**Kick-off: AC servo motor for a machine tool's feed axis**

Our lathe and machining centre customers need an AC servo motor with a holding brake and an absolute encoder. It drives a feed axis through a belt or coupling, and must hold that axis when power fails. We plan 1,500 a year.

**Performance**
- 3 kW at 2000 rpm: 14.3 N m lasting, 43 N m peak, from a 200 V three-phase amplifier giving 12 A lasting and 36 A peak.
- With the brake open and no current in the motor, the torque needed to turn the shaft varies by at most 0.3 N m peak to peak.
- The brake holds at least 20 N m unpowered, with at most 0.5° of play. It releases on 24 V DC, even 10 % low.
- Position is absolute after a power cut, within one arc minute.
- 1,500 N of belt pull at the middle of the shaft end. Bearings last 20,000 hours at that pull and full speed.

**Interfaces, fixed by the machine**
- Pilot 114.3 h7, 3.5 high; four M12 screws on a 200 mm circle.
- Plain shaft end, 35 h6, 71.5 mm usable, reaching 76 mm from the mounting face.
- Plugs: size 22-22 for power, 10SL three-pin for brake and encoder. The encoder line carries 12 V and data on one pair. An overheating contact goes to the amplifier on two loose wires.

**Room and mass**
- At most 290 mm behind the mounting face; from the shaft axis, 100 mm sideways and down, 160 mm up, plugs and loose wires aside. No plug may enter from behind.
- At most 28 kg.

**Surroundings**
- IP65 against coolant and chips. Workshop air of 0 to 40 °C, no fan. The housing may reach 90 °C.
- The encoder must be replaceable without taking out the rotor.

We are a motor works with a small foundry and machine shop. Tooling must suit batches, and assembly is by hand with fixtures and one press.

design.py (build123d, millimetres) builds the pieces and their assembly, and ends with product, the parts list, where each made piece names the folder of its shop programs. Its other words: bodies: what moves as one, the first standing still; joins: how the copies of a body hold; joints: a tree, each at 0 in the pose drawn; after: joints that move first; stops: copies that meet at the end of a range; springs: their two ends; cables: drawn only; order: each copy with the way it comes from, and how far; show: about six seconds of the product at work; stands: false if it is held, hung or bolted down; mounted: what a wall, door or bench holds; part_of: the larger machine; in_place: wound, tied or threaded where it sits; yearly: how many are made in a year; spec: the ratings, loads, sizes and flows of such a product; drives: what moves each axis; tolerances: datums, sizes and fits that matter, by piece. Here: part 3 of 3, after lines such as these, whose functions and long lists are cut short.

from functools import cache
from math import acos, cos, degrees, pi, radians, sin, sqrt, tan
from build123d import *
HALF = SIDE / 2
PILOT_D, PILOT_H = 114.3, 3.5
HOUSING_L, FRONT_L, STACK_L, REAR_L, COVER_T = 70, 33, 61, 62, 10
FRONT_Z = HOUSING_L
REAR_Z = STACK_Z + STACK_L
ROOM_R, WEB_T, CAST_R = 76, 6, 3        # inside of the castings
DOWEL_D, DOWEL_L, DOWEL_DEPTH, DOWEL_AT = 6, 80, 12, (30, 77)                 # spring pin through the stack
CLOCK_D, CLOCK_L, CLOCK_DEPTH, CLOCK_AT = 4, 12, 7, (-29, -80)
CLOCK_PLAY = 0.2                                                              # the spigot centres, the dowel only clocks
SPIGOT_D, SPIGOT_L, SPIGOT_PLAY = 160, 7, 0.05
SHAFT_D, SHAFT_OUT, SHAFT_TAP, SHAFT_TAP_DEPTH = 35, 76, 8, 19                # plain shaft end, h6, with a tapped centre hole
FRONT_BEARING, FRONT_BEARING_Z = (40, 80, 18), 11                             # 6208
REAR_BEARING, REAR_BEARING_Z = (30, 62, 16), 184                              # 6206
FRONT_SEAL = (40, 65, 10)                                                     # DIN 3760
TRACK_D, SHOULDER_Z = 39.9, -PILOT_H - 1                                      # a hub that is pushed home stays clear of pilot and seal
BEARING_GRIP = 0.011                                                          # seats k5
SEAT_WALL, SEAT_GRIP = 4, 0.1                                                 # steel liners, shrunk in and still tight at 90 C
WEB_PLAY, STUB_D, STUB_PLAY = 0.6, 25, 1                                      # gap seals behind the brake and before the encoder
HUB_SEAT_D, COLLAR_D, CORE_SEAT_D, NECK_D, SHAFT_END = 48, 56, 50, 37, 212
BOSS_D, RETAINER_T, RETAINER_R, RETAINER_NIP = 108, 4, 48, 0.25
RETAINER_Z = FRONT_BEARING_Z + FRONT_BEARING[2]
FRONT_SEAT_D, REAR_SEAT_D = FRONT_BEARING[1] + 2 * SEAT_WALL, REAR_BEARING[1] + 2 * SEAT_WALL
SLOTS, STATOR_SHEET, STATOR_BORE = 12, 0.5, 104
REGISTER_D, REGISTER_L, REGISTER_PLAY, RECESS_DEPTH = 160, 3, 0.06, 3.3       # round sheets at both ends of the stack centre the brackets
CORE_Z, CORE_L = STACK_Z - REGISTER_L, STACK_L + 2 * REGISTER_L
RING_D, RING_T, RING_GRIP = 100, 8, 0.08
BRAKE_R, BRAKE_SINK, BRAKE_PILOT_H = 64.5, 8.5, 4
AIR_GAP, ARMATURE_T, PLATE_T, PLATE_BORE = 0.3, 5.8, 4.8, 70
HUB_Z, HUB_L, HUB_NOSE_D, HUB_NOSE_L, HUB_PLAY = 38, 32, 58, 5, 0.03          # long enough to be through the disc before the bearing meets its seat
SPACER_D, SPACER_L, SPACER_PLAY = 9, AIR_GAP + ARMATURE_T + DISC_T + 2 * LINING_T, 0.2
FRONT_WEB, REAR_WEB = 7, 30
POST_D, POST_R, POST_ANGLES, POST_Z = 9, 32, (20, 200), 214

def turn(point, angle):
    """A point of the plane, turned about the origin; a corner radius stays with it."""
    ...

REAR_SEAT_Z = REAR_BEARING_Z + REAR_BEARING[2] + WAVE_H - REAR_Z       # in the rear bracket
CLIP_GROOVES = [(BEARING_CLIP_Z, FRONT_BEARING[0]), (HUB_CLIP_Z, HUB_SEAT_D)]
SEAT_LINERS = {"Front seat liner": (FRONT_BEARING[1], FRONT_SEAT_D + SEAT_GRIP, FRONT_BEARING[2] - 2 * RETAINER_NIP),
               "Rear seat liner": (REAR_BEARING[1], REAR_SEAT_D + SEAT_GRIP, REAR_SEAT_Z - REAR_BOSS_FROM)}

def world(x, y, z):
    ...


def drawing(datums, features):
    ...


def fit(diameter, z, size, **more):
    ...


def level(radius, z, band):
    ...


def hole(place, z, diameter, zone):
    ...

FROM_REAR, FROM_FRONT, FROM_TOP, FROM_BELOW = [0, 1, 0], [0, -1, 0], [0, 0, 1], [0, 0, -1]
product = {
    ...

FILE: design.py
    # from the front bearing to the encoder's posts and the wave spring, the lengths add up to +/- 0.6 at worst
    "tolerances": {
        "Flange housing": drawing([(HALF - 10, 0, 0), (PILOT_D / 2, 0, -PILOT_H / 2)], [
            fit(PILOT_D, -PILOT_H / 2, "h7", ra=1.6), fit(FRONT_SEAL[1], 2, "H8", position=0.05), fit(FRONT_SEAT_D, FRONT_BEARING_Z + 5, "JS6", position=0.03, ra=1.6),
            fit(SPIGOT_D, HOUSING_L - 4, "H7", position=0.03), level(FRONT_BEARING[1] / 2 - 2, FRONT_BEARING_Z, 0.04), level(BOSS_D / 2 - 4, RETAINER_Z - RETAINER_NIP, 0.04),
            level(HALF - 3, HOUSING_L, 0.05), hole(CLOCK_AT, HOUSING_L - 3, CLOCK_D + CLOCK_PLAY, 0.1)]),
        "Front bracket": drawing([(HALF - 3, 0, 0), ((SPIGOT_D - SPIGOT_PLAY) / 2, 0, -1.2)], [
            fit(SPIGOT_D - SPIGOT_PLAY, -1.2, "h7"), fit(REGISTER_D, FRONT_L - 2, "H7", position=0.04), fit(COLLAR_D + WEB_PLAY, FRONT_WEB + WEB_T / 2, "H9", position=0.05),
            level(HALF - 3, FRONT_L, 0.05), hole(CLOCK_AT, 3, CLOCK_D, 0.1), hole(DOWEL_AT, FRONT_L - 8, DOWEL_D, 0.1)]),
        "Rear bracket": drawing([(HALF - 3, 0, 0), (REGISTER_D / 2, 0, 2)], [
            fit(REGISTER_D, 2, "H7"), fit(REAR_SEAT_D, REAR_WEB, "JS6", position=0.02, ra=1.6), level(REAR_BEARING[1] / 2 - 2, REAR_SEAT_Z, 0.05),
            {"at": [*turn((POST_R + 3, 0), POST_ANGLES[0]), POST_Z - REAR_Z], "place": 0.05}, hole(DOWEL_AT, 8, DOWEL_D, 0.1)]),
        **{name: drawing([(bore / 2 + SEAT_WALL / 2, 0, 0), (outside / 2, 0, long / 2)], [fit(outside, long / 2, "js6"), fit(bore, long / 2, "H6", position=0.02, ra=0.8)])
           for name, (bore, outside, long) in SEAT_LINERS.items()},
        "Shaft": drawing([(HUB_SEAT_D / 2 - 2, 0, RETAINER_Z), ((FRONT_BEARING[0] + BEARING_GRIP) / 2, 0, RETAINER_Z - 9)], [
            fit(SHAFT_D, -SHAFT_OUT / 2, "h6", position=0.02, ra=0.8), fit(TRACK_D, 2, "h8", ra=0.4),
            fit(FRONT_BEARING[0] + BEARING_GRIP, RETAINER_Z - 9, [-0.009, 0.002], ra=0.8), fit(REAR_BEARING[0] + BEARING_GRIP, REAR_BEARING_Z + 8, [-0.009, 0], position=0.02, ra=0.8),
            fit(HUB_SEAT_D - HUB_PLAY, HUB_Z + HUB_L / 2, "js6"), fit(CORE_SEAT_D, CORE_Z - RING_T / 2, "js6", position=0.02), fit(COLLAR_D, FRONT_Z + FRONT_WEB, "h9", position=0.05),
            *[level(diameter / 2 - 0.7, z, 0.05) for z, diameter in CLIP_GROOVES], level(COLLAR_D / 2 - 2, HUB_Z + HUB_L, 0.04),
            level(NECK_D / 2 - 1.5, REAR_BEARING_Z, 0.1), level(STUB_D / 2 - 3, SHAFT_END, 0.1)]),
        "Register lamination": drawing([(REGISTER_D / 2 - 4, 0, 0), (STATOR_BORE / 2, 0, STATOR_SHEET / 2)], [fit(REGISTER_D - REGISTER_PLAY, STATOR_SHEET / 2, [-REGISTER_PLAY, REGISTER_PLAY])]),
        "Balance ring": drawing([(RING_D / 2 - 10, 0, 0)], [fit(CORE_SEAT_D - RING_GRIP, RING_T / 2, "JS7")]),
        "Brake hub": drawing([(HUB_SEAT_D / 2 + 3, 0, HUB_L)], [fit(HUB_SEAT_D, HUB_L / 2, "H7"), level(HUB_SEAT_D / 2 + 3, 0, 0.04)]),
        # these two and the ground disc keep the air gap between 0.22 and 0.38
        "Brake spacer": drawing([(SPACER_D / 2 - 1, 0, 0)], [level(SPACER_D / 2 - 1, SPACER_L, 0.03)]),
        "Brake armature": drawing([(BRAKE_R, 0, 0)], [level(BRAKE_R, ARMATURE_T, 0.02)]),
    },
    "show": [
        {"move": {"brake": AIR_GAP}, "seconds": 0.6},
        {"move": {"shaft": 1080}, "seconds": 3},
        {"move": {"shaft": 360}, "seconds": 2},
        {"move": {"brake": 0}, "seconds": 0.6},
    ],
    "spec": {"grams": 24000, "volts": 200, "watts": 3000, "ip": 65, "rpm": 2000, "ambient": 80, "celsius": [0, 90], "mates": [["Flange housing-1", "PCD 200"]],
             "loads": [{"joint": "shaft", "newton_metres": 43}, {"on": "Shaft-1", "newtons": 1500, "way": FROM_BELOW, "at": world(0, 0, -SHAFT_OUT / 2)}]},
}
